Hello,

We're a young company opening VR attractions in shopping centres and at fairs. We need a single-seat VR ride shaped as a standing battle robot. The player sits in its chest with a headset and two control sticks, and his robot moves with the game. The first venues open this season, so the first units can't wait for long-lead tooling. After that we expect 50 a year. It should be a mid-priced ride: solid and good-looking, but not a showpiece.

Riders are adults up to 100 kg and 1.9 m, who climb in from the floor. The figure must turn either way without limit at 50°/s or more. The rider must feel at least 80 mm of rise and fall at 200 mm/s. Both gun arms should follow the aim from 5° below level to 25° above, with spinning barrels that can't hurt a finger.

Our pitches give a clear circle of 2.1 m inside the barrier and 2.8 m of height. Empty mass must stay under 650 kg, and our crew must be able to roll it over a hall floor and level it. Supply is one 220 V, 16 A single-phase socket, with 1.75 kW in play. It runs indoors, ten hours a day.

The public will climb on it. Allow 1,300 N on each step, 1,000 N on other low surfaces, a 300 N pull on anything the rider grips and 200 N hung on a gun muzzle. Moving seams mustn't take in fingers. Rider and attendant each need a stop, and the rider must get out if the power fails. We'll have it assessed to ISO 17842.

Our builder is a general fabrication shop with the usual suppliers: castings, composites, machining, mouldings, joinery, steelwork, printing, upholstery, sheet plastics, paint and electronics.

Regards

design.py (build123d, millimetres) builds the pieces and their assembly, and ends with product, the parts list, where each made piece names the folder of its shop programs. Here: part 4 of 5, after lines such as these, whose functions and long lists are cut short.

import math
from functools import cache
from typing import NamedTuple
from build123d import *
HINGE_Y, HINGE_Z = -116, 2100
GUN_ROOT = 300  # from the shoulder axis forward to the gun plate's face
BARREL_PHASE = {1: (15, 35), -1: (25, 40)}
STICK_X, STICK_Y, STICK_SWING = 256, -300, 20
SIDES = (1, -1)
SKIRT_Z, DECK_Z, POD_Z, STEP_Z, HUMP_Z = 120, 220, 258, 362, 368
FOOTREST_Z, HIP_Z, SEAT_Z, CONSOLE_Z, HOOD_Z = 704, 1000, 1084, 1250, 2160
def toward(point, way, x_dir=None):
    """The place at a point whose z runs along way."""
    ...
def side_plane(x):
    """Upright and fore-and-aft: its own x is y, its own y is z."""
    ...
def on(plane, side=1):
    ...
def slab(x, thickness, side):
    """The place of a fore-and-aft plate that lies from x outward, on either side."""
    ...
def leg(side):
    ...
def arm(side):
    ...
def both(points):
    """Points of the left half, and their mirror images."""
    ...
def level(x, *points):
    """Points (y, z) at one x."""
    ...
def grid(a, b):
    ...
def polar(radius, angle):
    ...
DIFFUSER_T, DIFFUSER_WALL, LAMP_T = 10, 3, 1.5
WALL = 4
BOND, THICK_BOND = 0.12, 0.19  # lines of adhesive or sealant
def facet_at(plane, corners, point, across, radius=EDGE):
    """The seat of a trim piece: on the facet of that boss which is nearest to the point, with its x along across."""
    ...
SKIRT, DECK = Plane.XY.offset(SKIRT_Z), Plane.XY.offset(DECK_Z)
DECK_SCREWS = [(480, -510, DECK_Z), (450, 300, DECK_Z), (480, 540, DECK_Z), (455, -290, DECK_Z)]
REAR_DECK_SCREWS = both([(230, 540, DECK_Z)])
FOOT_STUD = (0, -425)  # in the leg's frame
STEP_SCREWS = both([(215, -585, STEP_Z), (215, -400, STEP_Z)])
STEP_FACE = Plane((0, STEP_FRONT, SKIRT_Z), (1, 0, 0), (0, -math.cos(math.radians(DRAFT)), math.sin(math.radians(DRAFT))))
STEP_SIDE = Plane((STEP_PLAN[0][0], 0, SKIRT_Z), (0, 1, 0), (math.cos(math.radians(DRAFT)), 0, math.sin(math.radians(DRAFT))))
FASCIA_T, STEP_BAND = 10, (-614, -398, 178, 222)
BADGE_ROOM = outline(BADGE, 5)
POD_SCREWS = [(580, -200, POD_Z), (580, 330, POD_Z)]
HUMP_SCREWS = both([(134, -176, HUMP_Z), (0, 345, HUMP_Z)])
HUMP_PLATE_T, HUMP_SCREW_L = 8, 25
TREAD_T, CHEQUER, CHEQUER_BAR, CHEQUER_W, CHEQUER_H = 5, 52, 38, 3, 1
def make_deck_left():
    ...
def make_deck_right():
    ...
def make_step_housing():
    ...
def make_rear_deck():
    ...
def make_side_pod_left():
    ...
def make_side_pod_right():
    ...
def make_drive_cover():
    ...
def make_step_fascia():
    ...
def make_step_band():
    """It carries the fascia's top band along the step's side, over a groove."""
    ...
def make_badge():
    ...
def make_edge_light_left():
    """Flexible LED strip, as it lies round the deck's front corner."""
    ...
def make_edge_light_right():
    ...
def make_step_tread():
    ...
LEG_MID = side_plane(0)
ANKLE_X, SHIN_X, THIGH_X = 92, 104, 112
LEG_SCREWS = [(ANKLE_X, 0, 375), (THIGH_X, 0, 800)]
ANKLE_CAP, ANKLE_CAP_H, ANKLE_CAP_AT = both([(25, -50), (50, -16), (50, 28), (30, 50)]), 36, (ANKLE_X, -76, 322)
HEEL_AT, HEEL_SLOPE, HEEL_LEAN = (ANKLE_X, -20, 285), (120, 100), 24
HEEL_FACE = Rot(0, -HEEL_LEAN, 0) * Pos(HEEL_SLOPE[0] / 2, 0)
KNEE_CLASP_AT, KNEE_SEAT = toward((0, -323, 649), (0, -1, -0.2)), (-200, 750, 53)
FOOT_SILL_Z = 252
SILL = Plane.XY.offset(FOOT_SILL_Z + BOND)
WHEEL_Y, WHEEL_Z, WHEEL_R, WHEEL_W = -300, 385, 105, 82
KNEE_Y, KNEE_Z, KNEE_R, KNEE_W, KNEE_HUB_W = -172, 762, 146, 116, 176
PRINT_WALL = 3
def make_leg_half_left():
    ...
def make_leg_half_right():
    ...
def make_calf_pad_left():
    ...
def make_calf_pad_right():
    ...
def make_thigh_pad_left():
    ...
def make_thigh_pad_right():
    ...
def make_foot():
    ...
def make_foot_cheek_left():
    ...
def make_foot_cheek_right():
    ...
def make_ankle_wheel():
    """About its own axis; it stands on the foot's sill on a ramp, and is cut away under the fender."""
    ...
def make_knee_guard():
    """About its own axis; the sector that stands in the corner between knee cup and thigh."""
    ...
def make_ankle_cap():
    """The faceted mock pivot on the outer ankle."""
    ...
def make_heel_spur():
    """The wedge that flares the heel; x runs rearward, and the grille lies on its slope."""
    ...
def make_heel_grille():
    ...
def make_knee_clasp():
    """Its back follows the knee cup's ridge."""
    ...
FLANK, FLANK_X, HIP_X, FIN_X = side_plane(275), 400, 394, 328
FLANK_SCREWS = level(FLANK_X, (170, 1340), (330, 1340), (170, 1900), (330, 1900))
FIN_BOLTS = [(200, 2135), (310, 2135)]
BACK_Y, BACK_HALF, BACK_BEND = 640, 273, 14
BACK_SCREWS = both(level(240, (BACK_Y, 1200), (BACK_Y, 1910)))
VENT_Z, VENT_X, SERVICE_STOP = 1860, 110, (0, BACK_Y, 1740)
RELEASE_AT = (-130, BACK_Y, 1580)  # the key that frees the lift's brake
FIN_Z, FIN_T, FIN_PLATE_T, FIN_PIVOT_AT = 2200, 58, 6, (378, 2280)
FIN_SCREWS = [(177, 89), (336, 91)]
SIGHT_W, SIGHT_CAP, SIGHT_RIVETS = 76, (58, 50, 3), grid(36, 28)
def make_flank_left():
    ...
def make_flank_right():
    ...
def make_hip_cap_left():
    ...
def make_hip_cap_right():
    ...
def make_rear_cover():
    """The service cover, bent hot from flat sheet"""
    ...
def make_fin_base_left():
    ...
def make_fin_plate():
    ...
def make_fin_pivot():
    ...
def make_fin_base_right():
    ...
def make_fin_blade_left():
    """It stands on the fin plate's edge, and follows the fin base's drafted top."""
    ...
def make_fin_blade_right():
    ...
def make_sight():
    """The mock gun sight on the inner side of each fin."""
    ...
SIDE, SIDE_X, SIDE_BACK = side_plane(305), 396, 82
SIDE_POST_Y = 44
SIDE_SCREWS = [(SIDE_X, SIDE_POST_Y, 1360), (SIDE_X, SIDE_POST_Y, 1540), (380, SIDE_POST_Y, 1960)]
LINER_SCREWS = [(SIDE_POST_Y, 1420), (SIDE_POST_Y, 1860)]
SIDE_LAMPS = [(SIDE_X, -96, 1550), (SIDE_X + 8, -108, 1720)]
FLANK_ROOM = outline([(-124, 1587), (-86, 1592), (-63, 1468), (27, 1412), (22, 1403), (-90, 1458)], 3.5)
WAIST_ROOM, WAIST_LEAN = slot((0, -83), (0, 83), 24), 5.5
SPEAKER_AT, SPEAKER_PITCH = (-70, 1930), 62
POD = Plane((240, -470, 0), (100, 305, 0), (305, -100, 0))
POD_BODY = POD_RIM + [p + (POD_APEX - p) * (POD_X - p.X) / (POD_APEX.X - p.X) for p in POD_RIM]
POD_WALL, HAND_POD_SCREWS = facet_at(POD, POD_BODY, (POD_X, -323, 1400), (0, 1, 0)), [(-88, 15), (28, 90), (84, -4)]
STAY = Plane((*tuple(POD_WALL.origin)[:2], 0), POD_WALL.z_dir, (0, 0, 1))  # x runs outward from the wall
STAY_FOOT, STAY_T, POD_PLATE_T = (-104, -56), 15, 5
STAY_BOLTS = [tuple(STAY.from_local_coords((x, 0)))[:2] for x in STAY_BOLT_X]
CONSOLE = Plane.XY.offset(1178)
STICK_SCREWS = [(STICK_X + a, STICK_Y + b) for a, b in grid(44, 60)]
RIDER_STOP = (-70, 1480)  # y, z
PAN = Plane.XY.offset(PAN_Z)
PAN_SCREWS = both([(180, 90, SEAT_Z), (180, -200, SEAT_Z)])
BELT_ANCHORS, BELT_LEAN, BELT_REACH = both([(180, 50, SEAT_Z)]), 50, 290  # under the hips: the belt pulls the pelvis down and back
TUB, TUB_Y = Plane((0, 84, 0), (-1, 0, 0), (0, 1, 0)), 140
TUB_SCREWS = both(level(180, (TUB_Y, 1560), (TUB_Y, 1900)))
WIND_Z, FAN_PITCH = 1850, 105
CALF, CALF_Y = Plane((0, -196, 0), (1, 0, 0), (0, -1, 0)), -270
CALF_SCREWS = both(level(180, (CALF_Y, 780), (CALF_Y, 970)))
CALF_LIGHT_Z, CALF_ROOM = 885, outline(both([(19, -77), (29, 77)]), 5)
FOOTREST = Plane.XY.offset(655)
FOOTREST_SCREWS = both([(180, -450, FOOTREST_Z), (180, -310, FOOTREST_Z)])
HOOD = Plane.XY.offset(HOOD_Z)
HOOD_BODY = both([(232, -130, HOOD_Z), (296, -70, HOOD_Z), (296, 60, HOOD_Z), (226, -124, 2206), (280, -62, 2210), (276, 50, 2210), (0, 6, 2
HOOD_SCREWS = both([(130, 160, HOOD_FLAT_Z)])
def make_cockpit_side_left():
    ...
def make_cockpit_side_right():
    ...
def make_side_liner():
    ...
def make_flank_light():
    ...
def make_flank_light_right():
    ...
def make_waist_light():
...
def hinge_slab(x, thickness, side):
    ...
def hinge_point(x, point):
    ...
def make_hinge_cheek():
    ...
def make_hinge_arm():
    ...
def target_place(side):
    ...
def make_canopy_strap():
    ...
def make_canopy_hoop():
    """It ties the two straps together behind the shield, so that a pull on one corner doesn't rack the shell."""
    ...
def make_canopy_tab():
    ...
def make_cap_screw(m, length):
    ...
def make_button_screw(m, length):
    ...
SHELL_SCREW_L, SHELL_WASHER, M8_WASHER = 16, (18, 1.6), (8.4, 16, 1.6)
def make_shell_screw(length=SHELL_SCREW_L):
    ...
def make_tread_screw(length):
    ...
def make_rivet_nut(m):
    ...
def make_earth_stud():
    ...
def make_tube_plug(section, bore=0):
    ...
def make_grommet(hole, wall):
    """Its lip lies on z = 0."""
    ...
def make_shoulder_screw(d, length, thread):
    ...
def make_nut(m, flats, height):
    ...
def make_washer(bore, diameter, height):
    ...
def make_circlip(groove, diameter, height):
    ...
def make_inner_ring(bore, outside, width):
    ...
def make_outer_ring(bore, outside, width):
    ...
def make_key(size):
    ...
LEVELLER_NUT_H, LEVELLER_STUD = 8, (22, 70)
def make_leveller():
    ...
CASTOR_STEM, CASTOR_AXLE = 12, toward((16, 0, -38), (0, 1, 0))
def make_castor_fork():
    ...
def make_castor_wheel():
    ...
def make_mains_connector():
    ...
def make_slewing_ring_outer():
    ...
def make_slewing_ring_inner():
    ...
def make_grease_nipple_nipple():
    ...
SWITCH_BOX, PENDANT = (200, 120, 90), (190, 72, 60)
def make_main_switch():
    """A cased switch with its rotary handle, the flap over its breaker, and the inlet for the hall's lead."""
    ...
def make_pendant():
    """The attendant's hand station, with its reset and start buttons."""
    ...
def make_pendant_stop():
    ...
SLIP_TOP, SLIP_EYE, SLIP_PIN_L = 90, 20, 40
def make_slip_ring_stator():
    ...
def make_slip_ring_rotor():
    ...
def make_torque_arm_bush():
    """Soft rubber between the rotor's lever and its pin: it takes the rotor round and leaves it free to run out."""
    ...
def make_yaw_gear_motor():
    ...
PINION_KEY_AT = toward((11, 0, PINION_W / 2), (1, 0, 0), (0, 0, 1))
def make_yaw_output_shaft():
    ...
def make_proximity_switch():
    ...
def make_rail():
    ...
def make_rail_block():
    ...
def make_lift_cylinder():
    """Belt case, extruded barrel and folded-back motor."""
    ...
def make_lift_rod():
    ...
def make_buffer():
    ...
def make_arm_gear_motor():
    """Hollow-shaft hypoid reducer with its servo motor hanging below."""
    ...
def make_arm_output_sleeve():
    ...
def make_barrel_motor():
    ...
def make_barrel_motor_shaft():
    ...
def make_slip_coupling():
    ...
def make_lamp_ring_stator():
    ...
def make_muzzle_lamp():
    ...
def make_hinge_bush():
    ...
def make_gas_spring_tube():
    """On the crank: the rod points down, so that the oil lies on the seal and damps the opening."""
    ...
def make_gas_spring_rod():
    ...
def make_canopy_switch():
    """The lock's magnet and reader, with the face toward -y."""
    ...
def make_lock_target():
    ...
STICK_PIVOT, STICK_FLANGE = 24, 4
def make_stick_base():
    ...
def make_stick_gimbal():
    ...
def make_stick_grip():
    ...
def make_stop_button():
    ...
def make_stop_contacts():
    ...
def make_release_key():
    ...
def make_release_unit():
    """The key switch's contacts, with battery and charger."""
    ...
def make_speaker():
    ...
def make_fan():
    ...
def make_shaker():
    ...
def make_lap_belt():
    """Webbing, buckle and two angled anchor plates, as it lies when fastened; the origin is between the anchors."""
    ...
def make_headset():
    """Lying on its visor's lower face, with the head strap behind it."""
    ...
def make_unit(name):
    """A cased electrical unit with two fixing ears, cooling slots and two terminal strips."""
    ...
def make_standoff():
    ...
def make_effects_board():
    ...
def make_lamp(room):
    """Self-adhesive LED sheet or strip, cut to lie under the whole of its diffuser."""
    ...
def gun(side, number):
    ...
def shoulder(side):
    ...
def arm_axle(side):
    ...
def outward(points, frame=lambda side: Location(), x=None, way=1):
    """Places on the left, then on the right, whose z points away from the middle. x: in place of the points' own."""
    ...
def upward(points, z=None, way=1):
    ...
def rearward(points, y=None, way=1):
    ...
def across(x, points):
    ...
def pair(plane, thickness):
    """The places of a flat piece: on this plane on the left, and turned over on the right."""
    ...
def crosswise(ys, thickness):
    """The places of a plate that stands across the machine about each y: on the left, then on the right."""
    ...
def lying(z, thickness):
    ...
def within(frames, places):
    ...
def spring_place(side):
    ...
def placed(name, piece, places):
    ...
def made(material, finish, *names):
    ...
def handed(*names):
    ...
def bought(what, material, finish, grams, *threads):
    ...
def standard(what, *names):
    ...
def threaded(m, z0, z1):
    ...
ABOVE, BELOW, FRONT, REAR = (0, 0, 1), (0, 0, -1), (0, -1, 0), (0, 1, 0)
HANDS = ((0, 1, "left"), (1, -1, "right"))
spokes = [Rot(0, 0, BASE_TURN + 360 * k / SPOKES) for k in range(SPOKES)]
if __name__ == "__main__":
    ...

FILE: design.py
    castors = [spokes[k] * Pos(*CASTOR_AT, BASE_TOP - CASTOR_PAD[2] - 1) for k in CASTOR_SPOKES]
    inlet = Rot(0, 0, INLET_TURN) * Pos(0, 0, BASE_Z)
    connectors = within([inlet], connector_places())
    pinion = Pos(0, PINION_Y, PINION_Z)
    beam_z = TABLE_TOP + BEAM[1] / 2
    legs, shoulders, axles = ([frame(s) for s in SIDES] for frame in (leg, shoulder, arm_axle))
    heels = outward([HEEL_AT], leg)
    guns = [gun(s, n) for s in SIDES for n in (0, 1)]
    rotors = [gun(s, n) * Rot(0, 0, BARREL_PHASE[s][n]) for s in SIDES for n in (0, 1)]
    rails = rearward(both([(SPINE_X, RAIL_Z)]), RAIL_Y, -1)
    tray = on(TRAY.offset(TRAY_T))
    board = tray * Pos(*BOARD_AT, STANDOFF_H)
    sticks = upward(both([(STICK_X, STICK_Y)]), CONSOLE_Z)
    calf_light = toward((0, CALF_Y, CALF_LIGHT_Z), FRONT)
    waist_lights = [place * Rot(0, 0, -s * WAIST_LEAN) for s, place in zip(SIDES, outward(SIDE_LAMPS[1:]))]
    liner_x, fin = SIDE.origin.X - WALL, Plane(Pos(0, 0, FIN_Z) * on(side_plane(FIN_X + THICK_BOND + FIN_PLATE_T)))
    fin_screws = outward([(fin.origin.X + FIN_T + BOND, y, FIN_Z + z) for y, z in FIN_SCREWS])
    stops = outward([(liner_x, *RIDER_STOP)], way=-1) + rearward([SERVICE_STOP])
    speakers = outward([(SIDE.origin.X, *SPEAKER_AT)])
    fans = rearward(both([(VENT_X, VENT_Z)]), BACK_Y - WALL, -1) + rearward([(0, WIND_Z)], TUB_Y)
    rivet_nuts = (upward(PAN_SCREWS, FRAME_Z + HALF) + rearward(TUB_SCREWS, FRAME_Y - HALF, -1) + rearward(CALF_SCREWS, HANGER_Y - HALF, -1)
                  + outward(level(SIDE_POST_X - HALF, *LINER_SCREWS), way=-1))
    tube_ends = (rearward(both([(FRAME_X, FRAME_Y + HALF, FRAME_Z)]) + both([(FRAME_X, HANGER_Y + HALF, FOOT_RAIL_Z)])) + upward(both([(FRAME_X, FRAME_Y)]), FRAME_TOP + HALF)
                 + rearward(both([(FRAME_X, FRAME_TOP)]), TOP_ARM_Y, -1))
    armrests = both([(ARMREST_X, ARMREST_Z)])
    pod_nose = facet_at(POD, POD_BODY, (330, -400, 1326), (1, 0, 0))
    arm_groove = facet_at(ARM, ARM_GROOVE, (644, -574, 6), (0, 1, 0.024))
    belt_seat = facet_at(BREECH, BREECH_BODY, (532, -268, -246), (1, 0, 0))
    brow_seat = facet_at(HOOD, HOOD_BODY, (0, -128, 2176), (1, 0, 0))

    assembly = Compound(children=[
        *placed("Hub plate", make_hub_plate(), Pos(0, 0, BASE_TOP)),  # Hub plate
        *placed("Ring nut", make_nut(12, 19, 10), within(spokes, upward([polar(OUTER_CIRCLE / 2, s * 15) for s in SIDES], BASE_TOP, -1))),  # Ring nut
        *placed("Hub grommet", make_grommet(*GROMMETS["Hub grommet"]), upward([(0, 0)], BASE_TOP, -1)),  # Hub grommet
        *placed("Base spoke", make_base_spoke(), within(spokes, across(SPOKE_R, [(0, BASE_Z + BEAM[1] / 2)]))),  # Base spoke
        *placed("Foot block", make_foot_block(), within(spokes, across(BLOCK_R, [(0, BASE_Z + BEAM[1] / 2)]))),  # Foot block
        *placed("Castor pad", make_castor_pad(), castors),  # Castor pad
        *placed("Base cover", make_base_cover(), Pos(0, 0, BASE_TOP)),  # Base cover
        *placed("Gear guard", make_gear_guard(), Pos(0, 0, BASE_TOP + COVER_T)),  # Gear guard
        *placed("Base rim", make_base_rim(), inlet),  # Base rim
        *placed("Home target", make_cap_screw(12, 16), Pos(*HOME_AT, BASE_TOP + COVER_T)),  # Home target
        *placed("Home target nut", make_nut(12, 18, 10.8), toward((*HOME_AT, BASE_TOP), BELOW)),  # Home target nut
        *placed("Leveller", make_leveller(), within(spokes, [Pos(LEVELLER_R, 0, 0)])),  # Leveller
        *placed("Leveller nut", make_nut(16, 24, LEVELLER_NUT_H), within(spokes, [Pos(LEVELLER_R, 0, BASE_Z - LEVELLER_NUT_H)])),  # Leveller nut
        *placed("Castor fork", make_castor_fork(), castors),  # Castor fork
        *placed("Castor wheel", make_castor_wheel(), within(castors, [CASTOR_AXLE])),  # Castor wheel
        *placed("Mains connector", make_mains_connector(), connectors[0]),  # Mains connector
        *placed("Pendant connector", make_mains_connector(), connectors[1]),  # Pendant connector
        *placed("Connector nut", make_nut(20, 24, 5), within(connectors, [Pos(0, 0, -RIM_BAR - 5.15)])),  # Connector nut
        *placed("Main switch", make_main_switch(), SWITCH_AT),  # Main switch
        *placed("Pendant", make_pendant(), PENDANT_AT),  # Pendant
        *placed("Pendant stop", make_pendant_stop(), PENDANT_AT * Pos(52, 0, PENDANT[2])),  # Pendant stop
        *placed("Slewing ring outer", make_slewing_ring_outer(), Pos(0, 0, RING_Z)),  # Slewing ring outer
        *placed("Slewing ring inner", make_slewing_ring_inner(), Pos(0, 0, RING_Z)),  # Slewing ring inner
        *placed("Grease nipple", make_grease_nipple_nipple(), Pos(*GREASE_AT, RING_Z + RING_H)),  # Grease nipple
        *placed("Ring bolt", make_cap_screw(12, 55), upward(OUTER_BOLTS, RING_Z + 28)),  # Ring bolt
        *placed("Slip ring stator", make_slip_ring_stator(), Pos(0, 0, HUB_TOP)),  # Slip ring stator
        *placed("Slip ring rotor", make_slip_ring_rotor(), Pos(0, 0, HUB_TOP)),  # Slip ring rotor
        *placed("Slip ring screw", make_cap_screw(5, 16), upward(SLIP_SCREWS, HUB_TOP + 6)),  # Slip ring screw
        *placed("Torque arm bush", make_torque_arm_bush(), Pos(*SLIP_ARM, HUB_TOP + SLIP_TOP)),  # Torque arm bush
        *placed("Torque arm screw", make_shoulder_screw(8, SLIP_PIN_L, 11), Pos(*SLIP_ARM, TABLE_TOP + SLIP_PIN_L)),  # Torque arm screw

        *placed("Table plate", make_table_plate(), Pos(0, 0, TABLE_Z)),  # Table plate
        *placed("Table bolt", make_cap_screw(12, 30), upward(INNER_BOLTS, TABLE_TOP)),  # Table bolt
        *placed("Chord rib", make_chord_rib(), [slab(CHORD_X - RIB_T / 2, RIB_T, s) for s in SIDES]),  # Chord rib
        *placed("Cross rib", make_cross_rib(), crosswise(CROSS_RIB_Y, RIB_T)),  # Cross rib
        *placed("Middle rib", make_middle_rib(), toward((0, MIDDLE_RIB_Y + RIB_T / 2, 0), FRONT)),  # Middle rib
        *placed("Rib grommet", make_grommet(*GROMMETS["Rib grommet"]), outward([(CHORD_X - RIB_T / 2, *RIB_WAY)], way=-1)),  # Rib grommet
        *placed("Long beam", make_long_beam(), rearward(both([(LONG_BEAM_X, beam_z)]), END_BEAM_Y[0] + BEAM[0] / 2)),  # Long beam
        *placed("End beam", make_end_beam(), across(-END_BEAM_L / 2, [(y, beam_z) for y in END_BEAM_Y])),  # End beam
        *placed("Beam plug", make_tube_plug(BEAM), [toward((s * END_BEAM_L / 2, y, beam_z), (s, 0, 0)) for y in END_BEAM_Y for s in SIDES]),  # Beam plug
        *placed("Step beam", make_step_beam(), across(BEAM[0] / 2 - LONG_BEAM_X, [(STEP_BEAM_Y, beam_z)])),  # Step beam
        *placed("Step leg", make_step_leg(), upward(STEP_LEGS, BEAM_TOP)),  # Step leg
        *placed("Step plate", make_step_plate(), Pos(0, 0, STEP_Z - WALL - STEP_PLATE_T)),  # Step plate

        *placed("Pod bracket", make_pod_bracket(), crosswise([y for _, y, _ in POD_SCREWS], BRACKET_T)),  # Pod bracket
        *placed("Pod board", make_pod_board(), lying(POD_Z - WALL - PLY_T, PLY_T)),  # Pod board
        *placed("Deck board", make_deck_board(), lying(BEAM_TOP, PLY_T)),  # Deck board
        *placed("Deck stud", make_deck_stud(), upward(both(DECK_SCREWS) + REAR_DECK_SCREWS, BEAM_TOP)),  # Deck stud
        *placed("Deck rib", make_deck_rib(), [toward((x, y + DECK_RIB[1] / 2, 0), FRONT) for x, y in DECK_RIBS]),  # Deck rib
        *placed("Foot stud", make_foot_stud(), within(legs, [Pos(*FOOT_STUD, BEAM_TOP)])),  # Foot stud
        *placed("Drive cover stud", make_drive_cover_stud(), upward(HUMP_SCREWS, TABLE_TOP)),  # Drive cover stud
        *placed("Yaw gear motor", make_yaw_gear_motor(), Pos(0, PINION_Y, TABLE_TOP)),  # Yaw gear motor
        *placed("Yaw motor screw", make_cap_screw(10, 20), upward(YAW_SCREWS, TABLE_TOP + FLANGE_T)),  # Yaw motor screw
        *placed("Yaw output shaft", make_yaw_output_shaft(), pinion),  # Yaw output shaft
        *placed("Pinion", make_pinion(), pinion),  # Pinion
        *placed("Pinion key", make_key(PINION_KEY), pinion * PINION_KEY_AT),  # Pinion key
        *placed("Pinion washer", make_washer(10.5, 40, 4), pinion * Pos(0, 0, -4)),  # Pinion washer
        *placed("Pinion screw", make_button_screw(10, 20), pinion * toward((0, 0, -4), BELOW)),  # Pinion screw
        *placed("Home switch", make_proximity_switch(), Pos(*HOME_AT, HOME_Z)),  # Home switch

        *placed("Leg post", make_leg_post(), within(legs, [Pos(0, 0, TABLE_TOP + FLANGE_T)])),  # Leg post
        *placed("Post flange", make_post_flange(), within(legs, [Pos(0, 0, TABLE_TOP), Pos(0, 0, HIP_Z - FLANGE_T)])),  # Post flange
        *placed("Post foot bolt", make_cap_screw(10, 20), upward(POST_BOLTS, TABLE_TOP + FLANGE_T)),  # Post foot bolt
        *placed("Post head bolt", make_cap_screw(10, 20), upward(POST_BOLTS, HIP_Z - FLANGE_T, -1)),  # Post head bolt
        *placed("Post grommet", make_grommet(*GROMMETS["Post grommet"]), outward([(-POST[0] / 2, 0, POST_CABLE_Z)], leg, way=-1)),  # Post grommet
        *placed("Ankle stud", make_ankle_stud(), within(legs, outward(LEG_SCREWS[:1], x=POST[0] / 2))),  # Ankle stud
        *placed("Thigh stud", make_thigh_stud(), within(legs, outward(LEG_SCREWS[1:], x=POST[0] / 2))),  # Thigh stud
        *placed("Hip plate", make_hip_plate(), Pos(0, 0, HIP_Z)),  # Hip plate
        *placed("Hip grommet", make_grommet(*GROMMETS["Hip grommet"]), upward(HIP_WAYS, HIP_TOP)),  # Hip grommet
        *placed("Hip sill", make_hip_sill(), Pos(0, 0, HIP_Z - COVER_T)),  # Hip sill
        *placed("Bay floor", make_bay_floor(), Pos(0, 0, HIP_Z - COVER_T)),  # Bay floor
        *placed("Floor screw", make_button_screw(6, 12), upward(SILL_SCREWS + FLOOR_SCREWS, HIP_Z - COVER_T, -1)),  # Floor screw
        *placed("Spine tube", make_spine_tube(), upward(both([(SPINE_X, SPINE_Y)]), HIP_TOP)),  # Spine tube
        *placed("Spine gusset", make_spine_gusset(), [slab(SPINE_X - 4, 8, s) * Pos(SPINE_Y + SPINE[1] / 2, HIP_TOP) for s in SIDES]),  # Spine gusset
        *placed("Shoulder beam", make_shoulder_beam(), across(-SHOULDER_PLATE_X, [(SPINE_Y, SPINE_TOP + SPINE[1] / 2)])),  # Shoulder beam
        *placed("Shoulder plate", make_shoulder_plate(), [slab(SHOULDER_PLATE_X, SHOULDER_PLATE_T, s) for s in SIDES]),  # Shoulder plate
        *placed("Rail pad", make_rail_pad(), within(rails, [Pos(0, 0, -RAIL_PAD_T)])),  # Rail pad
        *placed("Stop bridge", make_stop_bridge(), Pos(0, SPINE_Y, BRIDGE_Z)),  # Stop bridge
        *placed("Flank stud", make_flank_stud(), outward(FLANK_SCREWS, x=FIN_X - WALL)),  # Flank stud
        *placed("Tray stud", make_tray_stud(), rearward(TRAY_SCREWS, SPINE_Y + SPINE[1] / 2)),  # Tray stud
        *placed("Rail", make_rail(), rails),  # Rail
        *placed("Rail screw", make_cap_screw(6, 20), within(rails, upward(RAIL_HOLES, 13))),  # Rail screw
        *placed("Rail block", make_rail_block(), rearward(BLOCKS, RAIL_Y, -1)),  # Rail block
        *placed("Block screw", make_cap_screw(6, 16), within(rearward(BLOCKS, RAIL_Y, -1), upward(BLOCK_HOLES, BLOCK_H + CARRIAGE_T))),  # Block screw
        *placed("Lift cylinder", make_lift_cylinder(), Pos(0, SPINE_Y, HIP_TOP)),  # Lift cylinder
        *placed("Lift rod", make_lift_rod(), Pos(0, SPINE_Y, HIP_TOP)),  # Lift rod
        *placed("Cylinder screw", make_cap_screw(8, 25), within([Pos(0, SPINE_Y)], upward(CYLINDER_SCREWS, HIP_Z, -1))),  # Cylinder screw
        *placed("Lift pin", make_shoulder_screw(16, 40, 18), toward((LUG_X + LUG_T, SPINE_Y, ROD_EYE_Z), (1, 0, 0))),  # Lift pin
        *placed("Lift pin nut", make_nut(12, 18, 10.8), toward((-LUG_X - LUG_T, SPINE_Y, ROD_EYE_Z), (-1, 0, 0))),  # Lift pin nut
        *placed("Buffer", make_buffer(), upward(BUFFERS, HIP_TOP) + upward([(0, SPINE_Y)], BRIDGE_Z, -1)),  # Buffer

        *placed("Tray", make_tray(), on(TRAY)),  # Tray
        *placed("Tray grommet", make_grommet(*GROMMETS["Tray grommet"]), within([tray], upward(TRAY_WAYS, 0))),  # Tray grommet
        *placed("Tray screw", make_button_screw(6, 12), rearward(TRAY_SCREWS, TRAY_Y + TRAY_T)),  # Tray screw
        *placed("Rear cover stud", make_rear_cover_stud(), rearward(BACK_SCREWS, TRAY_Y + TRAY_T)),  # Rear cover stud
        *placed("Computer", make_unit("Computer"), within([tray], upward(UNITS["Computer"][1], 0))),  # Computer
        *placed("Amplifier", make_unit("Amplifier"), within([tray], upward(UNITS["Amplifier"][1], 0))),  # Amplifier
        *placed("Main servo drive", make_unit("Main servo drive"), within([tray], upward(UNITS["Main servo drive"][1], 0))),  # Main servo drive
        *placed("Arm servo drive", make_unit("Arm servo drive"), within([tray], upward(UNITS["Arm servo drive"][1], 0))),  # Arm servo drive
        *placed("Control supply", make_unit("Control supply"), within([tray], upward(UNITS["Control supply"][1], 0))),  # Control supply
        *placed("Light supply", make_unit("Light supply"), within([tray], upward(UNITS["Light supply"][1], 0))),  # Light supply
        *placed("Safety relay", make_unit("Safety relay"), within([tray], upward(UNITS["Safety relay"][1], 0))),  # Safety relay
        *placed("Contactor", make_unit("Contactor"), within([tray], upward(UNITS["Contactor"][1], 0))),  # Contactor
        *placed("Breaker", make_unit("Breaker"), within([tray], upward(UNITS["Breaker"][1], 0))),  # Breaker
        *placed("Mains filter", make_unit("Mains filter"), within([tray], upward(UNITS["Mains filter"][1], 0))),  # Mains filter
        *placed("Fuse block", make_unit("Fuse block"), within([tray], upward(UNITS["Fuse block"][1], 0))),  # Fuse block
        *placed("Unit screw", make_button_screw(4, 6), within([tray], upward(unit_screws(), 2))),  # Unit screw
        *placed("Standoff", make_standoff(), within([board], upward(BOARD_HOLES, -STANDOFF_H))),  # Standoff
        *placed("Effects board", make_effects_board(), board),  # Effects board
        *placed("Board screw", make_cap_screw(3, 6), within([board], upward(BOARD_HOLES, BOARD[2]))),  # Board screw
        *placed("Earth stud", make_earth_stud(), upward([HUB_EARTH], BASE_TOP, -1) + upward([TABLE_EARTH], TABLE_TOP) + [tray * Pos(*TRAY_EARTH)] + rearward([CARRIAGE_EARTH], CARRIAGE_Y)),  # Earth stud

        *placed("Seat rail", make_seat_rail(), rearward(both([(FRAME_X, FRAME_Z)]), HANGER_Y - HALF)),  # Seat rail
        *placed("Cross tube", make_cross_tube(), across(HALF - FRAME_X, CROSS_TUBES)),  # Cross tube
        *placed("Seat plate", make_seat_plate(), Pos(0, 0, FRAME_Z + HALF - SEAT_PLATE_T)),  # Seat plate
        *placed("Apron", make_apron(), toward((0, APRON_Y, 0), FRONT)),  # Apron
        *placed("Upright", make_upright(), upward(both([(FRAME_X, FRAME_Y)]), FRAME_Z + HALF)),  # Upright
        *placed("Seat knee", make_seat_knee(), [slab(FRAME_X + HALF, SEAT_KNEE_T, s) for s in SIDES]),  # Seat knee
        *placed("Hanger", make_hanger(), upward(both([(FRAME_X, HANGER_Y)]), FOOT_RAIL_Z + HALF)),  # Hanger
        *placed("Foot rail", make_foot_rail(), rearward(both([(FRAME_X, FOOT_RAIL_Z)]), FOOT_RAIL_Y)),  # Foot rail
        *placed("Top arm", make_top_arm(), [toward((s * FRAME_X, TOP_ARM_Y, FRAME_TOP), REAR, (s, 0, 0)) for s in SIDES]),  # Top arm
        *placed("Armrest spacer", make_armrest_spacer(), outward([(FRAME_X + HALF, FRAME_Y, ARMREST_Z)])),  # Armrest spacer
        *placed("Armrest tube", make_armrest_tube(), rearward(armrests, ARMREST_Y)),  # Armrest tube
        *placed("Console plate", make_console_plate(), lying(ARMREST_Z + HALF, CONSOLE_PLATE_T)),  # Console plate
        *placed("Post knee", make_post_knee(), crosswise([SIDE_POST_Y], 8)),  # Post knee
        *placed("Side post", make_side_post(), [toward((s * SIDE_POST_X, SIDE_POST_Y, SIDE_POST_Z), ABOVE, (s, 0, 0)) for s in SIDES]),  # Side post
        *placed("Top tie", make_top_tie(), outward([(FRAME_X + HALF, SIDE_POST_Y, FRAME_TOP)])),  # Top tie
        *placed("Sill stud", make_sill_stud(), outward(SIDE_SCREWS[:2], x=SIDE_POST_X + HALF)),  # Sill stud
        *placed("Shoulder stud", make_shoulder_stud(), outward(SIDE_SCREWS[2:], x=SIDE_POST_X + HALF)),  # Shoulder stud
        *placed("Hood stud", make_hood_stud(), upward(HOOD_SCREWS, FRAME_TOP + HALF)),  # Hood stud
        *placed("Carriage plate", make_carriage_plate(), toward((0, CARRIAGE_Y, 0), FRONT)),  # Carriage plate
        *placed("Lift lug", make_lift_lug(), [slab(LUG_X, LUG_T, s) * Pos(SPINE_Y, ROD_EYE_Z) for s in SIDES]),  # Lift lug
        *placed("Rivet nut", make_rivet_nut(6), rivet_nuts),  # Rivet nut
        *placed("Footrest nut", make_rivet_nut(5), upward(FOOTREST_SCREWS, FOOT_RAIL_Z + HALF)),  # Footrest nut
        *placed("Tube plug", make_tube_plug(FRAME), tube_ends),  # Tube plug
        *placed("Armrest plug", make_tube_plug(FRAME, 8), rearward(armrests, FRAME_Y + HALF) + rearward(armrests, ARMREST_Y, -1)),  # Armrest plug
        *placed("Shaker", make_shaker(), [toward((0, SEAT_SHAKER_Y, FRAME_Z + HALF - SEAT_PLATE_T), BELOW), toward((0, FRAME_Y + HALF, BACK_SHAKER_Z), FRONT)]),  # Shaker

        *placed("Step housing", make_step_housing(), on(SKIRT)),  # Step housing
        *placed("Step fascia", make_step_fascia(), on(STEP_FACE)),  # Step fascia
        *placed("Step band", make_step_band(), pair(STEP_SIDE, FASCIA_T)),  # Step band
        *placed("Badge", make_badge(), on(STEP_FACE)),  # Badge
        *placed("Badge lamp", make_lamp(BADGE_ROOM), on(STEP_FACE)),  # Badge lamp
        *placed("Step tread", make_step_tread(), Pos(0, 0, STEP_Z)),  # Step tread
        *placed("Step screw", make_tread_screw(16), upward(STEP_SCREWS, STEP_Z + TREAD_T)),  # Step screw
        *placed("Rear deck", make_rear_deck(), on(SKIRT)),  # Rear deck
        *placed("Deck left", make_deck_left(), on(SKIRT)),  # Deck left
        *placed("Deck right", make_deck_right(), on(SKIRT, -1)),  # Deck right
        *placed("Edge light left", make_edge_light_left(), on(SKIRT)),  # Edge light left
        *placed("Edge light right", make_edge_light_right(), on(SKIRT, -1)),  # Edge light right
        *placed("Deck screw", make_shell_screw(), upward(both(DECK_SCREWS) + REAR_DECK_SCREWS)),  # Deck screw
        *placed("Side pod left", make_side_pod_left(), on(SKIRT)),  # Side pod left
        *placed("Side pod right", make_side_pod_right(), on(SKIRT, -1)),  # Side pod right
        *placed("Drive cover plate", make_drive_cover_plate(), Pos(0, 0, HUMP_Z - WALL - HUMP_PLATE_T)),  # Drive cover plate
        *placed("Drive cover", make_drive_cover(), on(DECK)),  # Drive cover
        *placed("Drive cover screw", make_shell_screw(HUMP_SCREW_L), upward(HUMP_SCREWS)),  # Drive cover screw
        *placed("Pod screw", make_shell_screw(), upward(both(POD_SCREWS))),  # Pod screw
        *placed("Leg half left", make_leg_half_left(), within(legs, [on(LEG_MID)])),  # Leg half left
        *placed("Leg half right", make_leg_half_right(), within(legs, [on(LEG_MID, -1)])),  # Leg half right
        *placed("Leg screw", make_shell_screw(), within(legs, outward(LEG_SCREWS))),  # Leg screw
        *placed("Calf pad left", make_calf_pad_left(), within(legs, [on(side_plane(SHIN_X))])),  # Calf pad left
        *placed("Calf pad right", make_calf_pad_right(), within(legs, [on(side_plane(SHIN_X), -1)])),  # Calf pad right
        *placed("Thigh pad left", make_thigh_pad_left(), leg(1) * on(side_plane(THIGH_X))),  # Thigh pad left
        *placed("Thigh pad right", make_thigh_pad_right(), leg(-1) * on(side_plane(THIGH_X), -1)),  # Thigh pad right
        *placed("Ankle cap", make_ankle_cap(), outward([ANKLE_CAP_AT], leg)),  # Ankle cap
        *placed("Heel spur", make_heel_spur(), heels),  # Heel spur
        *placed("Heel grille", make_heel_grille(), [heel * Pos(0, 0, PRINT_WALL) * HEEL_FACE * Rot(0, 0, 90 - 90 * s) for s, heel in zip(SIDES, heels)]),  # Heel grille
        *placed("Knee guard", make_knee_guard(), within(legs, across(0, [(KNEE_Y, KNEE_Z)]))),  # Knee guard
        *placed("Knee clasp", make_knee_clasp(), within(legs, [KNEE_CLASP_AT])),  # Knee clasp
        *placed("Foot", make_foot(), within(legs, [on(DECK)])),  # Foot
        *placed("Foot cheek left", make_foot_cheek_left(), within(legs, [on(SILL)])),  # Foot cheek left
        *placed("Foot cheek right", make_foot_cheek_right(), within(legs, [on(SILL, -1)])),  # Foot cheek right
        *placed("Ankle wheel", make_ankle_wheel(), within(legs, across(0, [(WHEEL_Y, WHEEL_Z)]))),  # Ankle wheel
        *placed("Foot screw", make_shell_screw(), within(legs, [Pos(*FOOT_STUD, FOOT_SILL_Z)])),  # Foot screw

        *placed("Flank left", make_flank_left(), on(FLANK)),  # Flank left
        *placed("Flank right", make_flank_right(), on(FLANK, -1)),  # Flank right
        *placed("Flank screw", make_shell_screw(), outward(FLANK_SCREWS)),  # Flank screw
        *placed("Hip cap left", make_hip_cap_left(), on(side_plane(HIP_X))),  # Hip cap left
        *placed("Hip cap right", make_hip_cap_right(), on(side_plane(HIP_X), -1)),  # Hip cap right
        *placed("Fin plate", make_fin_plate(), [slab(FIN_X + THICK_BOND, FIN_PLATE_T, s) * Pos(0, FIN_Z) for s in SIDES]),  # Fin plate
        *placed("Fin base left", make_fin_base_left(), on(fin)),  # Fin base left
        *placed("Fin base right", make_fin_base_right(), on(fin, -1)),  # Fin base right
        *placed("Fin screw", make_button_screw(4, 10), fin_screws),  # Fin screw
        *placed("Fin nut", make_nut(4, 7, 3.2), within(fin_screws, upward([(0, 0)], -WALL - BOND, -1))),  # Fin nut
        *placed("Fin blade left", make_fin_blade_left(), on(fin)),  # Fin blade left
        *placed("Fin blade right", make_fin_blade_right(), on(fin, -1)),  # Fin blade right
        *placed("Fin pivot", make_fin_pivot(), outward([(fin.origin.X + FIN_T + BOND, *FIN_PIVOT_AT)])),  # Fin pivot
        *placed("Sight", make_sight(), [slab(FIN_X + THICK_BOND - SIGHT_W, SIGHT_W, s) * Pos(0, FIN_Z) for s in SIDES]),  # Sight
        *placed("Fin washer", make_washer(*M8_WASHER), outward(level(fin.origin.X, *FIN_BOLTS))),  # Fin washer
        *placed("Fin bolt", make_cap_screw(8, 20), outward(level(fin.origin.X + M8_WASHER[2], *FIN_BOLTS))),  # Fin bolt
        *placed("Rear cover", make_rear_cover(), Location()),  # Rear cover
        *placed("Rear cover screw", make_shell_screw(), rearward(BACK_SCREWS)),  # Rear cover screw
        *placed("Fan", make_fan(), fans),  # Fan
        *placed("Fan screw", make_button_screw(4, 12), within(fans, upward(grid(FAN_PITCH, FAN_PITCH), -WALL, -1))),  # Fan screw
        *placed("Stop button", make_stop_button(), stops),  # Stop button
        *placed("Stop contacts", make_stop_contacts(), stops),  # Stop contacts
        *placed("Release key", make_release_key(), rearward([RELEASE_AT])),  # Release key
        *placed("Release unit", make_release_unit(), rearward([RELEASE_AT])),  # Release unit

        *placed("Seat pan", make_seat_pan(), on(PAN)),  # Seat pan
        *placed("Pan screw", make_shell_screw(), upward(PAN_SCREWS)),  # Pan screw
        *placed("Seat cushion", make_seat_cushion(), Pos(0, 0, SEAT_Z)),  # Seat cushion
        *placed("Tub", make_tub(), on(TUB)),  # Tub
        *placed("Tub screw", make_shell_screw(), rearward(TUB_SCREWS, TUB_Y - WALL, -1)),  # Tub screw
        *placed("Back cushion", make_back_cushion(), toward((0, TUB_Y - WALL, 0), FRONT)),  # Back cushion
        *placed("Lap belt", make_lap_belt(), Pos(0, BELT_Y, BELT_Z)),  # Lap belt
        *placed("Belt sleeve", make_washer(10.5, 16, BELT_SLEEVE_L), upward(BELT_ANCHORS, BELT_Z - BELT_SLEEVE_L)),  # Belt sleeve
        *placed("Belt bolt", make_cap_screw(10, 60), upward(BELT_ANCHORS, BELT_Z + ANCHOR_T)),  # Belt bolt
        *placed("Belt nut", make_nut(10, 17, 8), upward(BELT_ANCHORS, FRAME_Z - HALF, -1)),  # Belt nut
        *placed("Calf panel", make_calf_panel(), on(CALF)),  # Calf panel
        *placed("Calf screw", make_shell_screw(), rearward(CALF_SCREWS, way=-1)),  # Calf screw
        *placed("Calf bezel", make_calf_bezel(), calf_light),  # Calf bezel
        *placed("Calf light", make_calf_light(), calf_light),  # Calf light
        *placed("Calf lamp", make_lamp(CALF_ROOM), calf_light),  # Calf lamp
        *placed("Footrest", make_footrest(), on(FOOTREST)),  # Footrest
        *placed("Footrest tread", make_footrest_tread(), Pos(0, 0, FOOTREST_Z + BOND / 2)),  # Footrest tread
        *placed("Footrest screw", make_tread_screw(20), upward(FOOTREST_SCREWS, FOOTREST_Z + BOND / 2 + TREAD_T)),  # Footrest screw
        *placed("Console left", make_console_left(), on(CONSOLE)),  # Console left
        *placed("Console right", make_console_right(), on(CONSOLE, -1)),  # Console right
        *placed("Stick base", make_stick_base(), sticks),  # Stick base
        *placed("Stick gimbal", make_stick_gimbal(), within(sticks, [Pos(0, 0, STICK_PIVOT)])),  # Stick gimbal
        *placed("Stick grip", make_stick_grip(), within(sticks, [Pos(0, 0, STICK_PIVOT)])),  # Stick grip
        *placed("Stick screw", make_button_screw(5, 16), upward(both(STICK_SCREWS), CONSOLE_Z + STICK_FLANGE)),  # Stick screw
        *placed("Pod stay", make_pod_stay(), pair(Plane(STAY.origin, STAY.x_dir, -STAY.y_dir).offset(-STAY_T / 2), STAY_T)),  # Pod stay
        *placed("Pod plate", make_pod_plate(), pair(POD_WALL.offset(-WALL - POD_PLATE_T), POD_PLATE_T)),  # Pod plate
        *placed("Stay bolt", make_cap_screw(8, 20), upward(both(STAY_BOLTS), ARMREST_Z + HALF, -1)),  # Stay bolt
        *placed("Hand pod left", make_hand_pod_left(), on(POD)),  # Hand pod left
        *placed("Hand pod right", make_hand_pod_right(), on(POD, -1)),  # Hand pod right
        *placed("Hand pod screw", make_shell_screw(), [on(POD_WALL, s) * Pos(s * u, v) for s in SIDES for u, v in HAND_POD_SCREWS]),  # Hand pod screw
        *placed("Pod boss", make_pod_boss(), [on(pod_nose, s) for s in SIDES]),  # Pod boss
        *placed("Side liner", make_side_liner(), [slab(liner_x, WALL, s) for s in SIDES]),  # Side liner
        *placed("Liner screw", make_shell_screw(), outward(level(liner_x, *LINER_SCREWS), way=-1)),  # Liner screw
        *placed("Speaker", make_speaker(), speakers),  # Speaker
        *placed("Speaker screw", make_button_screw(4, 8), within(speakers, upward(grid(SPEAKER_PITCH, SPEAKER_PITCH), -WALL, -1))),  # Speaker screw
        *placed("Cockpit side left", make_cockpit_side_left(), on(SIDE)),  # Cockpit side left
        *placed("Cockpit side right", make_cockpit_side_right(), on(SIDE, -1)),  # Cockpit side right
        *placed("Side screw", make_shell_screw(), outward(SIDE_SCREWS)),  # Side screw
        *placed("Side lamp", make_lamp(FLANK_ROOM), [slab(SIDE_X, LAMP_T, s) for s in SIDES]),  # Side lamp
        *placed("Flank light", make_flank_light(), on(side_plane(SIDE_X))),  # Flank light
        *placed("Flank light right", make_flank_light_right(), on(side_plane(SIDE_X), -1)),  # Flank light right
        *placed("Waist lamp", make_lamp(WAIST_ROOM), waist_lights),  # Waist lamp
        *placed("Waist light", make_waist_light(), waist_lights),  # Waist light
        *placed("Headset", make_headset(), HEADSET_AT),  # Headset
        *placed("Hood", make_hood(), on(HOOD)),  # Hood
        *placed("Brow", make_brow(), on(brow_seat)),  # Brow
        *placed("Hood screw", make_shell_screw(), upward(HOOD_SCREWS)),  # Hood screw

        *placed("Hinge cheek", make_hinge_cheek(), [hinge_slab(CHEEK_X, CHEEK_T, s) for s in SIDES]),  # Hinge cheek
        *placed("Cheek bolt", make_cap_screw(8, 12), outward([(FRAME_X + HALF - FRAME[2], y, FRAME_TOP) for y in CHEEK_BOLTS], way=-1)),  # Cheek bolt
        *placed("Hinge arm", make_hinge_arm(), [hinge_slab(HINGE_ARM_X, HINGE_ARM_T, s) for s in SIDES]),  # Hinge arm
        *placed("Hinge bush", make_hinge_bush(), outward([(HINGE_ARM_X - 1, HINGE_Y, HINGE_Z)])),  # Hinge bush
        *placed("Hinge pin", make_shoulder_screw(16, 10, 18), outward([(CHEEK_X + CHEEK_T + 10, HINGE_Y, HINGE_Z)])),  # Hinge pin
        *placed("Hinge cap left", make_hinge_cap_left(), Pos(CAP_X, HINGE_Y, HINGE_Z)),  # Hinge cap left
        *placed("Hinge cap right", make_hinge_cap_right(), Pos(-CAP_X, HINGE_Y, HINGE_Z)),  # Hinge cap right
        *placed("Stop pin", make_shoulder_screw(8, 10, 11), outward([hinge_point(CHEEK_X + CHEEK_T + 10, STOP_PIN)])),  # Stop pin
        *placed("Crank pin", make_shoulder_screw(8, 16, 6), outward([hinge_point(HINGE_ARM_X + HINGE_ARM_T + 16, CRANK)])),  # Crank pin
        *placed("Crank spacer", make_washer(8.2, 14, 5), outward([hinge_point(HINGE_ARM_X + HINGE_ARM_T, CRANK)])),  # Crank spacer
        *placed("Spring foot pin", make_shoulder_screw(8, 25, 11), outward([hinge_point(CHEEK_X + CHEEK_T + 25, SPRING_FOOT)])),  # Spring foot pin
        *placed("Spring spacer", make_washer(8.2, 14, 13), outward([hinge_point(CHEEK_X + CHEEK_T, SPRING_FOOT)])),  # Spring spacer
        *placed("Gas spring tube", make_gas_spring_tube(), [spring_place(s) for s in SIDES]),  # Gas spring tube
        *placed("Gas spring rod", make_gas_spring_rod(), [spring_place(s) for s in SIDES]),  # Gas spring rod
        *placed("Canopy switch", make_canopy_switch(), [hinge_slab(LOCK_X - LOCK_SIZE[2] / 2, LOCK_SIZE[2], s) for s in SIDES]),  # Canopy switch
        *placed("Lock spacer", make_washer(5.3, 15, 11), outward([hinge_point(CHEEK_X + CHEEK_T, p) for p in LOCK_SCREWS])),  # Lock spacer
        *placed("Lock screw", make_cap_screw(5, 55), outward([hinge_point(LOCK_X + LOCK_SIZE[2] / 2, p) for p in LOCK_SCREWS])),  # Lock screw
        *placed("Lock target", make_lock_target(), [target_place(s) for s in SIDES]),  # Lock target
        *placed("Lock nut", make_nut(12, 18, 6), upward([HOME_AT], TABLE_Z, -1) + upward([HOME_AT], TABLE_TOP) + outward([(CHEEK_X, HINGE_Y, HINGE_Z)], way=-1)),  # Lock nut
        *placed("Canopy strap", make_canopy_strap(), within([on(CANOPY)], [Pos(0, 0, -STRAP_T), Rot(0, 180, 0)])),  # Canopy strap

        *placed("Canopy hoop", make_canopy_hoop(), on(CANOPY) * Pos(0, HOOP_Y)),  # Canopy hoop
        *placed("Canopy tab", make_canopy_tab(), within(within([on(CANOPY)], tab_seats()), [Pos(0, 0, -WALL - TAB_T)])),  # Canopy tab
        *placed("Canopy", make_canopy(), on(CANOPY)),  # Canopy
        *placed("Canopy screw", make_shell_screw(), within([on(CANOPY)], tab_seats())),  # Canopy screw
        *placed("Window rim", make_window_rim(), on(CANOPY) * on(WINDOW.offset(THICK_BOND))),  # Window rim
        *placed("Chin", make_chin(), on(CANOPY)),  # Chin

        *placed("Arm gear motor", make_arm_gear_motor(), shoulders),  # Arm gear motor
        *placed("Arm output sleeve", make_arm_output_sleeve(), axles),  # Arm output sleeve
        *placed("Shoulder housing", make_shoulder_housing(), shoulders),  # Shoulder housing
        *placed("Shoulder bolt", make_cap_screw(8, 30), within(shoulders, upward(SHOULDER_BOLTS, HOUSING_FACE))),  # Shoulder bolt
        *placed("Shoulder bearing outer", make_outer_ring(*SHOULDER_BEARING), within(shoulders, [Pos(0, 0, z) for z in SHOULDER_BEARINGS])),  # Shoulder bearing outer
        *placed("Shoulder bearing inner", make_inner_ring(*SHOULDER_BEARING), within(axles, [Pos(0, 0, z) for z in SHOULDER_BEARINGS])),  # Shoulder bearing inner
        *placed("Shoulder shaft", make_shoulder_shaft(), axles),  # Shoulder shaft
        *placed("Shoulder spacer", make_shoulder_spacer(), axles),  # Shoulder spacer
        *placed("Shoulder key", make_key(SHOULDER_KEY), within(axles, [SHOULDER_KEY_AT])),  # Shoulder key
        *placed("Shoulder circlip", make_circlip(28.6, 38, 1.5), within(axles, [Pos(0, 0, REDUCER_X - END_PLAY - 1.5)])),  # Shoulder circlip
        *placed("Arm plate", make_arm_plate(), [arm(s) * slab(ARM_PLATE_X, ARM_PLATE_T, s) for s in SIDES]),  # Arm plate
        *placed("Arm rib", make_arm_rib(), [arm(s) * lying(z - ARM_RIB_T / 2, ARM_RIB_T)[k] for k, s, _ in HANDS for z in (ARM_RIB_Z, -ARM_RIB_Z)]),  # Arm rib
        *placed("Shoulder grommet", make_grommet(*GROMMETS["Shoulder grommet"]), within(axles, [Pos(0, 0, ARM_PLATE_X + ARM_PLATE_T)])),  # Shoulder grommet
        *placed("Arm bolt", make_cap_screw(10, 20), within(axles, upward(ARM_BOLTS, ARM_PLATE_X + ARM_PLATE_T))),  # Arm bolt
        *placed("Gun plate", make_gun_plate(), [arm(s) * toward((0, (s > 0) * ARM_PLATE_T - GUN_ROOT, 0), (0, -s, 0), (s, 0, 0)) for s in SIDES]),  # Gun plate
        *placed("Arm stud", make_arm_stud(), outward(ARM_SCREWS, arm, ARM_PLATE_X + ARM_PLATE_T)),  # Arm stud
        *placed("Elbow stud", make_elbow_stud(), outward(ELBOW_SCREWS, arm, ARM_PLATE_X + ARM_PLATE_T)),  # Elbow stud
        *placed("Breech cover left", make_breech_cover_left(), arm(1) * on(BREECH)),  # Breech cover left
        *placed("Breech cover right", make_breech_cover_right(), arm(-1) * on(BREECH, -1)),  # Breech cover right
        *placed("Breech screw", make_shell_screw(), outward(level(BREECH_X, *BREECH_SCREWS), arm, way=-1)),  # Breech screw
        *placed("Ammo belt", make_ammo_belt(), [arm(s) * on(belt_seat, s) for s in SIDES]),  # Ammo belt
        *placed("Belt toe", make_belt_toe(), [arm(s) * on(belt_seat, s) * Pos(0, -AMMO_BELT_L / 2 - 46) for s in SIDES]),  # Belt toe
        *placed("Arm liner", make_arm_liner(), [arm(s) * slab(ARM.origin.X - WALL, WALL, s) for s in SIDES]),  # Arm liner
        *placed("Arm shell left", make_arm_shell_left(), arm(1) * on(ARM)),  # Arm shell left
        *placed("Arm shell right", make_arm_shell_right(), arm(-1) * on(ARM, -1)),  # Arm shell right
        *placed("Arm screw", make_shell_screw(), outward(ARM_SCREWS, arm)),  # Arm screw
        *placed("Arm light", make_arm_light(), [arm(s) * on(arm_groove, s) for s in SIDES]),  # Arm light
        *placed("Arm lamp", make_lamp(ARM_ROOM), [arm(s) * on(arm_groove, s) for s in SIDES]),  # Arm lamp
        *placed("Elbow pod left", make_elbow_pod_left(), arm(1) * on(side_plane(ARM_X))),  # Elbow pod left
        *placed("Elbow pod right", make_elbow_pod_right(), arm(-1) * on(side_plane(ARM_X), -1)),  # Elbow pod right
        *placed("Elbow screw", make_shell_screw(), outward(ELBOW_SCREWS, arm)),  # Elbow screw
        *placed("Elbow light", make_elbow_light(), outward([ELBOW_LAMP], arm)),  # Elbow light
        *placed("Elbow lamp", make_lamp(ELBOW_ROOM), outward([ELBOW_LAMP], arm)),  # Elbow lamp
        *placed("Elbow rib", make_elbow_rib(), outward([(ELBOW_X, 20, -10)], arm)),  # Elbow rib

        *placed("Cannon grommet", make_grommet(*GROMMETS["Cannon grommet"]), within(guns, upward([(0, 0)], -ARM_PLATE_T, -1))),  # Cannon grommet
        *placed("Cannon collar", make_cannon_collar(), guns),  # Cannon collar
        *placed("Collar screw", make_cap_screw(5, 16), within(guns, upward(COLLAR_SCREWS, -ARM_PLATE_T, -1))),  # Collar screw
        *placed("Cannon sleeve", make_cannon_sleeve(), guns),  # Cannon sleeve
        *placed("Sleeve screw", make_button_screw(4, 12), within(guns, [p for z in SLEEVE_SCREW_Z for p in sleeve_screws(z)])),  # Sleeve screw
        *placed("Cannon housing", make_cannon_housing(), guns),  # Cannon housing
        *placed("Motor plate", make_motor_plate(), within(guns, [Pos(0, 0, MOTOR_Z)])),  # Motor plate
        *placed("Motor plate screw", make_cap_screw(4, 12), within(guns, upward(MOTOR_PLATE_SCREWS, MOTOR_Z, -1))),  # Motor plate screw
        *placed("Barrel motor", make_barrel_motor(), within(guns, [Pos(0, 0, MOTOR_Z)])),  # Barrel motor
        *placed("Motor screw", make_cap_screw(3, 10), within(guns, upward(MOTOR_SCREWS, MOTOR_Z + MOTOR_PLATE_T))),  # Motor screw
        *placed("Barrel motor shaft", make_barrel_motor_shaft(), within(rotors, [Pos(0, 0, MOTOR_Z)])),  # Barrel motor shaft
        *placed("Slip coupling", make_slip_coupling(), rotors),  # Slip coupling
        *placed("Spindle bearing outer", make_outer_ring(*SPINDLE_BEARING), within(guns, [Pos(0, 0, z) for z in SPINDLE_BEARINGS])),  # Spindle bearing outer
        *placed("Spindle bearing inner", make_inner_ring(*SPINDLE_BEARING), within(rotors, [Pos(0, 0, z) for z in SPINDLE_BEARINGS])),  # Spindle bearing inner
        *placed("Spindle", make_spindle(), rotors),  # Spindle
        *placed("Spindle spacer", make_spindle_spacer(), rotors),  # Spindle spacer
        *placed("Spindle circlip", make_circlip(16.2, 22, 1), within(rotors, [Pos(0, 0, SPINDLE_BEARINGS[0] - END_PLAY - 1)])),  # Spindle circlip
        *placed("Lamp ring stator", make_lamp_ring_stator(), within(guns, [Pos(0, 0, CANNON_HOUSING.outside[-1][1])])),  # Lamp ring stator
        *placed("Lamp ring rotor", make_washer(20.1, 29, 19), within(rotors, [Pos(0, 0, CANNON_HOUSING.outside[-1][1] + 1)])),  # Lamp ring rotor
        *placed("Rotor hub", make_rotor_hub(), rotors),  # Rotor hub
        *placed("Hub screw", make_shell_screw(), within(rotors, [Pos(0, 0, ROTOR_HUB.outside[-1][1])])),  # Hub screw
        *placed("Barrel", make_barrel(), within(rotors, upward(BARRELS, 0))),  # Barrel
        *placed("Muzzle ring", make_muzzle_ring(), within(rotors, [Pos(0, 0, MUZZLE_Z)])),  # Muzzle ring
        *placed("Muzzle lamp", make_muzzle_lamp(), within(rotors, [Pos(0, 0, MUZZLE_Z)])),  # Muzzle lamp
        *placed("Muzzle disc", make_muzzle_disc(), within(rotors, [Pos(0, 0, MUZZLE_Z + MUZZLE_RING_T)])),  # Muzzle disc
    ])

    slewing_ring = "four-point slewing ring bearing 240 x 440 x 50, sealed, outer gear module 4, 108 teeth"
    slip_ring = "slip ring 12 ways, 250 V 16 A, flanged"
    yaw_unit = "AC servo gear motor 750 W 220 V with brake, 17-bit encoder and 50:1 right-angle planetary reducer"
    arm_unit = "AC servo gear motor 400 W 220 V with brake, absolute encoder and 240:1 hollow-shaft hypoid reducer"
    lift_unit = "servo cylinder 75, 750 W 220 V, 20 x 5 ball screw, 2.5 kN, stroke 130, with brake, absolute encoder and limit switches"
    barrel_unit = "DC gear motor 24 V 10 W with 36 mm planetary gearbox 30:1, 110 rpm, 0.8 N m"
    gas_spring = "damped gas spring 300 N, 165 to 245 mm between its eyes"
    castor = "low machine castor 50 mm, M12 stem, 250 kg"
    stick = "two-axis Hall joystick 5 V, spring centred, with trigger grip"
    stop = "latching mushroom emergency stop for a 22 mm hole, two NC contacts, 24 V 2 A"
    pendant = "pendant control station 24 V 2 A: latching emergency stop with two NC contacts, reset and start buttons"
    release = "brake release for a 22 mm hole: key switch that springs back, 24 V battery 0.5 Ah and charger, works only while its 24 V feed is dead"
    lamp_ring = "through-bore slip ring 20 x 35, flanged, 2 ways, 2 A"
    shoulder_bearing = "deep groove ball bearing 6008-2RS, 40 x 68 x 15"
    lamps = {"Badge lamp": ("sheet", 6, 32), "Calf lamp": ("sheet", 3, 10), "Side lamp": ("sheet", 2, 7), "Waist lamp": ("strip", 2, 5), "Arm lamp": ("strip", 5, 15), "Elbow lamp": ("strip", 1, 3)}
    pieces = {
        **made("mild steel S235", "black paint", "Hub plate", "Base spoke", "Foot block", "Castor pad", "Base cover", "Base rim", "Gear guard", "Table plate", "Chord rib", "Cross rib", "Middle rib", "Long beam", "End beam",
               "Step beam", "Step leg", "Step plate", "Pod bracket", "Deck rib", "Deck stud", "Foot stud", "Drive cover stud", "Leg post", "Post flange", "Ankle stud", "Thigh stud", "Hip plate",
               "Spine tube", "Spine gusset", "Shoulder beam", "Shoulder plate", "Rail pad", "Stop bridge", "Flank stud", "Tray stud", "Tray", "Rear cover stud", "Seat rail", "Cross tube",
               "Seat plate", "Upright", "Hanger", "Foot rail", "Top arm", "Armrest spacer", "Armrest tube", "Console plate", "Post knee", "Side post", "Top tie", "Sill stud",
               "Shoulder stud", "Hood stud", "Carriage plate", "Lift lug", "Hinge cheek", "Hinge arm", "Canopy strap", "Canopy hoop", "Canopy tab", "Arm plate", "Arm rib", "Gun plate", "Arm stud",
               "Elbow stud", "Hip sill", "Bay floor", "Apron", "Pod stay", "Pod plate", "Seat knee", "Drive cover plate"),
        **made("ABS", "#b9b7b2 paint", "Step housing", "Step fascia", "Step band", "Rear deck", "Foot", "Heel grille", "Rear cover", "Seat pan", "Hood", "Canopy", "Arm liner", "Fin plate",
               *handed("Fin base", "Deck", "Foot cheek", "Leg half", "Flank", "Console", "Cockpit side", "Arm shell")),
        **made("ABS", "black paint", "Drive cover", "Tub", "Calf panel", "Calf bezel", "Footrest", "Side liner", "Brow", "Fin pivot",
               *handed("Side pod", "Calf pad", "Thigh pad", "Hip cap", "Hand pod", "Breech cover", "Elbow pod")),
        **made("acrylic", "white plastic", "Window rim"),
        **made("ABS", "black plastic", "Barrel"),
        **made("ABS", "dark grey plastic", "Muzzle disc"),
        **made("PETG", "black paint", "Knee guard", "Knee clasp", "Ankle wheel", "Sight", "Ammo belt"),
        **made("PA12", "black paint", "Pod boss", "Chin", *handed("Hinge cap")),
        **made("PETG", "#b9b7b2 paint", "Belt toe", "Ankle cap", "Heel spur", *handed("Fin blade")),
        **made("ABS", "dark grey plastic", "Elbow rib"),
        **made("acrylic", "#2fd0ff plastic", "Badge", "Calf light", "Flank light", "Flank light right", "Waist light", "Arm light", "Elbow light", "Muzzle ring"),
        **made("aluminium 5052-H32", "aluminium", "Step tread", "Footrest tread", "Motor plate"),
        **made("aluminium 6061-T6", "black anodised aluminium", "Shoulder housing"),
        **made("aluminium 6061-T6", "black paint", "Cannon collar", "Cannon sleeve", "Cannon housing", "Rotor hub"),
        **made("steel C45", "blackened steel", "Shoulder shaft", "Spindle", "Shoulder spacer", "Spindle spacer"),
        **made("alloy steel 42CrMo4", "blackened steel", "Pinion"),
        **made("foam", "black foam", "Seat cushion", "Back cushion"),
        **made("plywood", "plywood", "Deck board", "Pod board"),
        **made("FR4", "green", "Effects board"),
        **standard("ISO7380 M6x12", "Tray screw", "Floor screw"), **standard("ISO10642 M5x16", "Step screw"), **standard("ISO10642 M5x20", "Footrest screw"), **standard("ISO7089 M8", "Fin washer"),
        **{f"{shell} screw": bought("button head screw M6 x 16 with a captive 18 mm washer", "steel", "blackened steel", 7, threaded(6, 0, SHELL_WASHER[1] - SHELL_SCREW_L))
           for shell in ("Deck", "Pod", "Leg", "Foot", "Flank", "Rear cover", "Pan", "Tub", "Calf", "Liner", "Side", "Hand pod", "Hood", "Canopy", "Breech", "Arm", "Elbow", "Hub")},
        **{name: {**bought(f"push-in open grommet for a {hole} mm hole", "rubber", "black rubber", hole // 10), "flexible": True} for name, (hole, _) in GROMMETS.items()},
        **standard("ISO7380 M4x6", "Unit screw"), **standard("ISO7380 M4x8", "Speaker screw"), **standard("ISO7380 M4x12", "Fan screw", "Sleeve screw"),
        **standard("ISO7380 M4x10", "Fin screw"), **standard("ISO4032 M4", "Fin nut"), **standard("ISO7380 M5x16", "Stick screw"), **standard("ISO7380 M10x20", "Pinion screw"),
        **standard("ISO4762 M3x6", "Board screw"), **standard("ISO4762 M3x10", "Motor screw"), **standard("ISO4762 M4x12", "Motor plate screw"),
        **standard("ISO4762 M5x16", "Slip ring screw", "Collar screw"), **standard("ISO4762 M5x55", "Lock screw"),
        **standard("ISO4762 M6x16", "Block screw"), **standard("ISO4762 M6x20", "Rail screw"),
        **standard("ISO4762 M8x20", "Fin bolt", "Stay bolt"), **standard("ISO4762 M8x25", "Cylinder screw"), **standard("ISO4762 M8x30", "Shoulder bolt"), **standard("ISO4762 M8x12", "Cheek bolt"),
        **standard("ISO4762 M10x20", "Arm bolt", "Yaw motor screw", "Post foot bolt", "Post head bolt"), **standard("ISO4762 M10x60", "Belt bolt"),
        **standard("ISO4762 M12x30", "Table bolt"), **standard("ISO4762 M12x55", "Ring bolt"),
        **standard("ISO4035 M16", "Leveller nut"), **standard("ISO4035 M12", "Lock nut"), **standard("ISO4762 M12x16", "Home target"),
        **standard("ISO4032 M12", "Lift pin nut", "Home target nut"), **standard("BEARING 6003", "Spindle bearing inner", "Spindle bearing outer"),
        "Shoulder bearing inner": bought(shoulder_bearing, "bearing steel", "steel", 70),
        "Shoulder bearing outer": bought(shoulder_bearing, "bearing steel", "steel", 120),
        "Leveller": bought("levelling foot M16 x 50, steel base 64, 800 kg", "steel", "zinc steel", 260, threaded(16, *LEVELLER_STUD)),
        "Castor fork": bought(castor, "steel", "zinc steel", 260, threaded(12, 0, CASTOR_STEM)),
        "Castor wheel": bought(castor, "PA6", "grey plastic", 70),
        "Mains connector": bought("circular panel connector M20, 250 V 16 A, 3 poles: mains inlet and earth", "brass", "nickel", 60, threaded(20, 0, -14)),
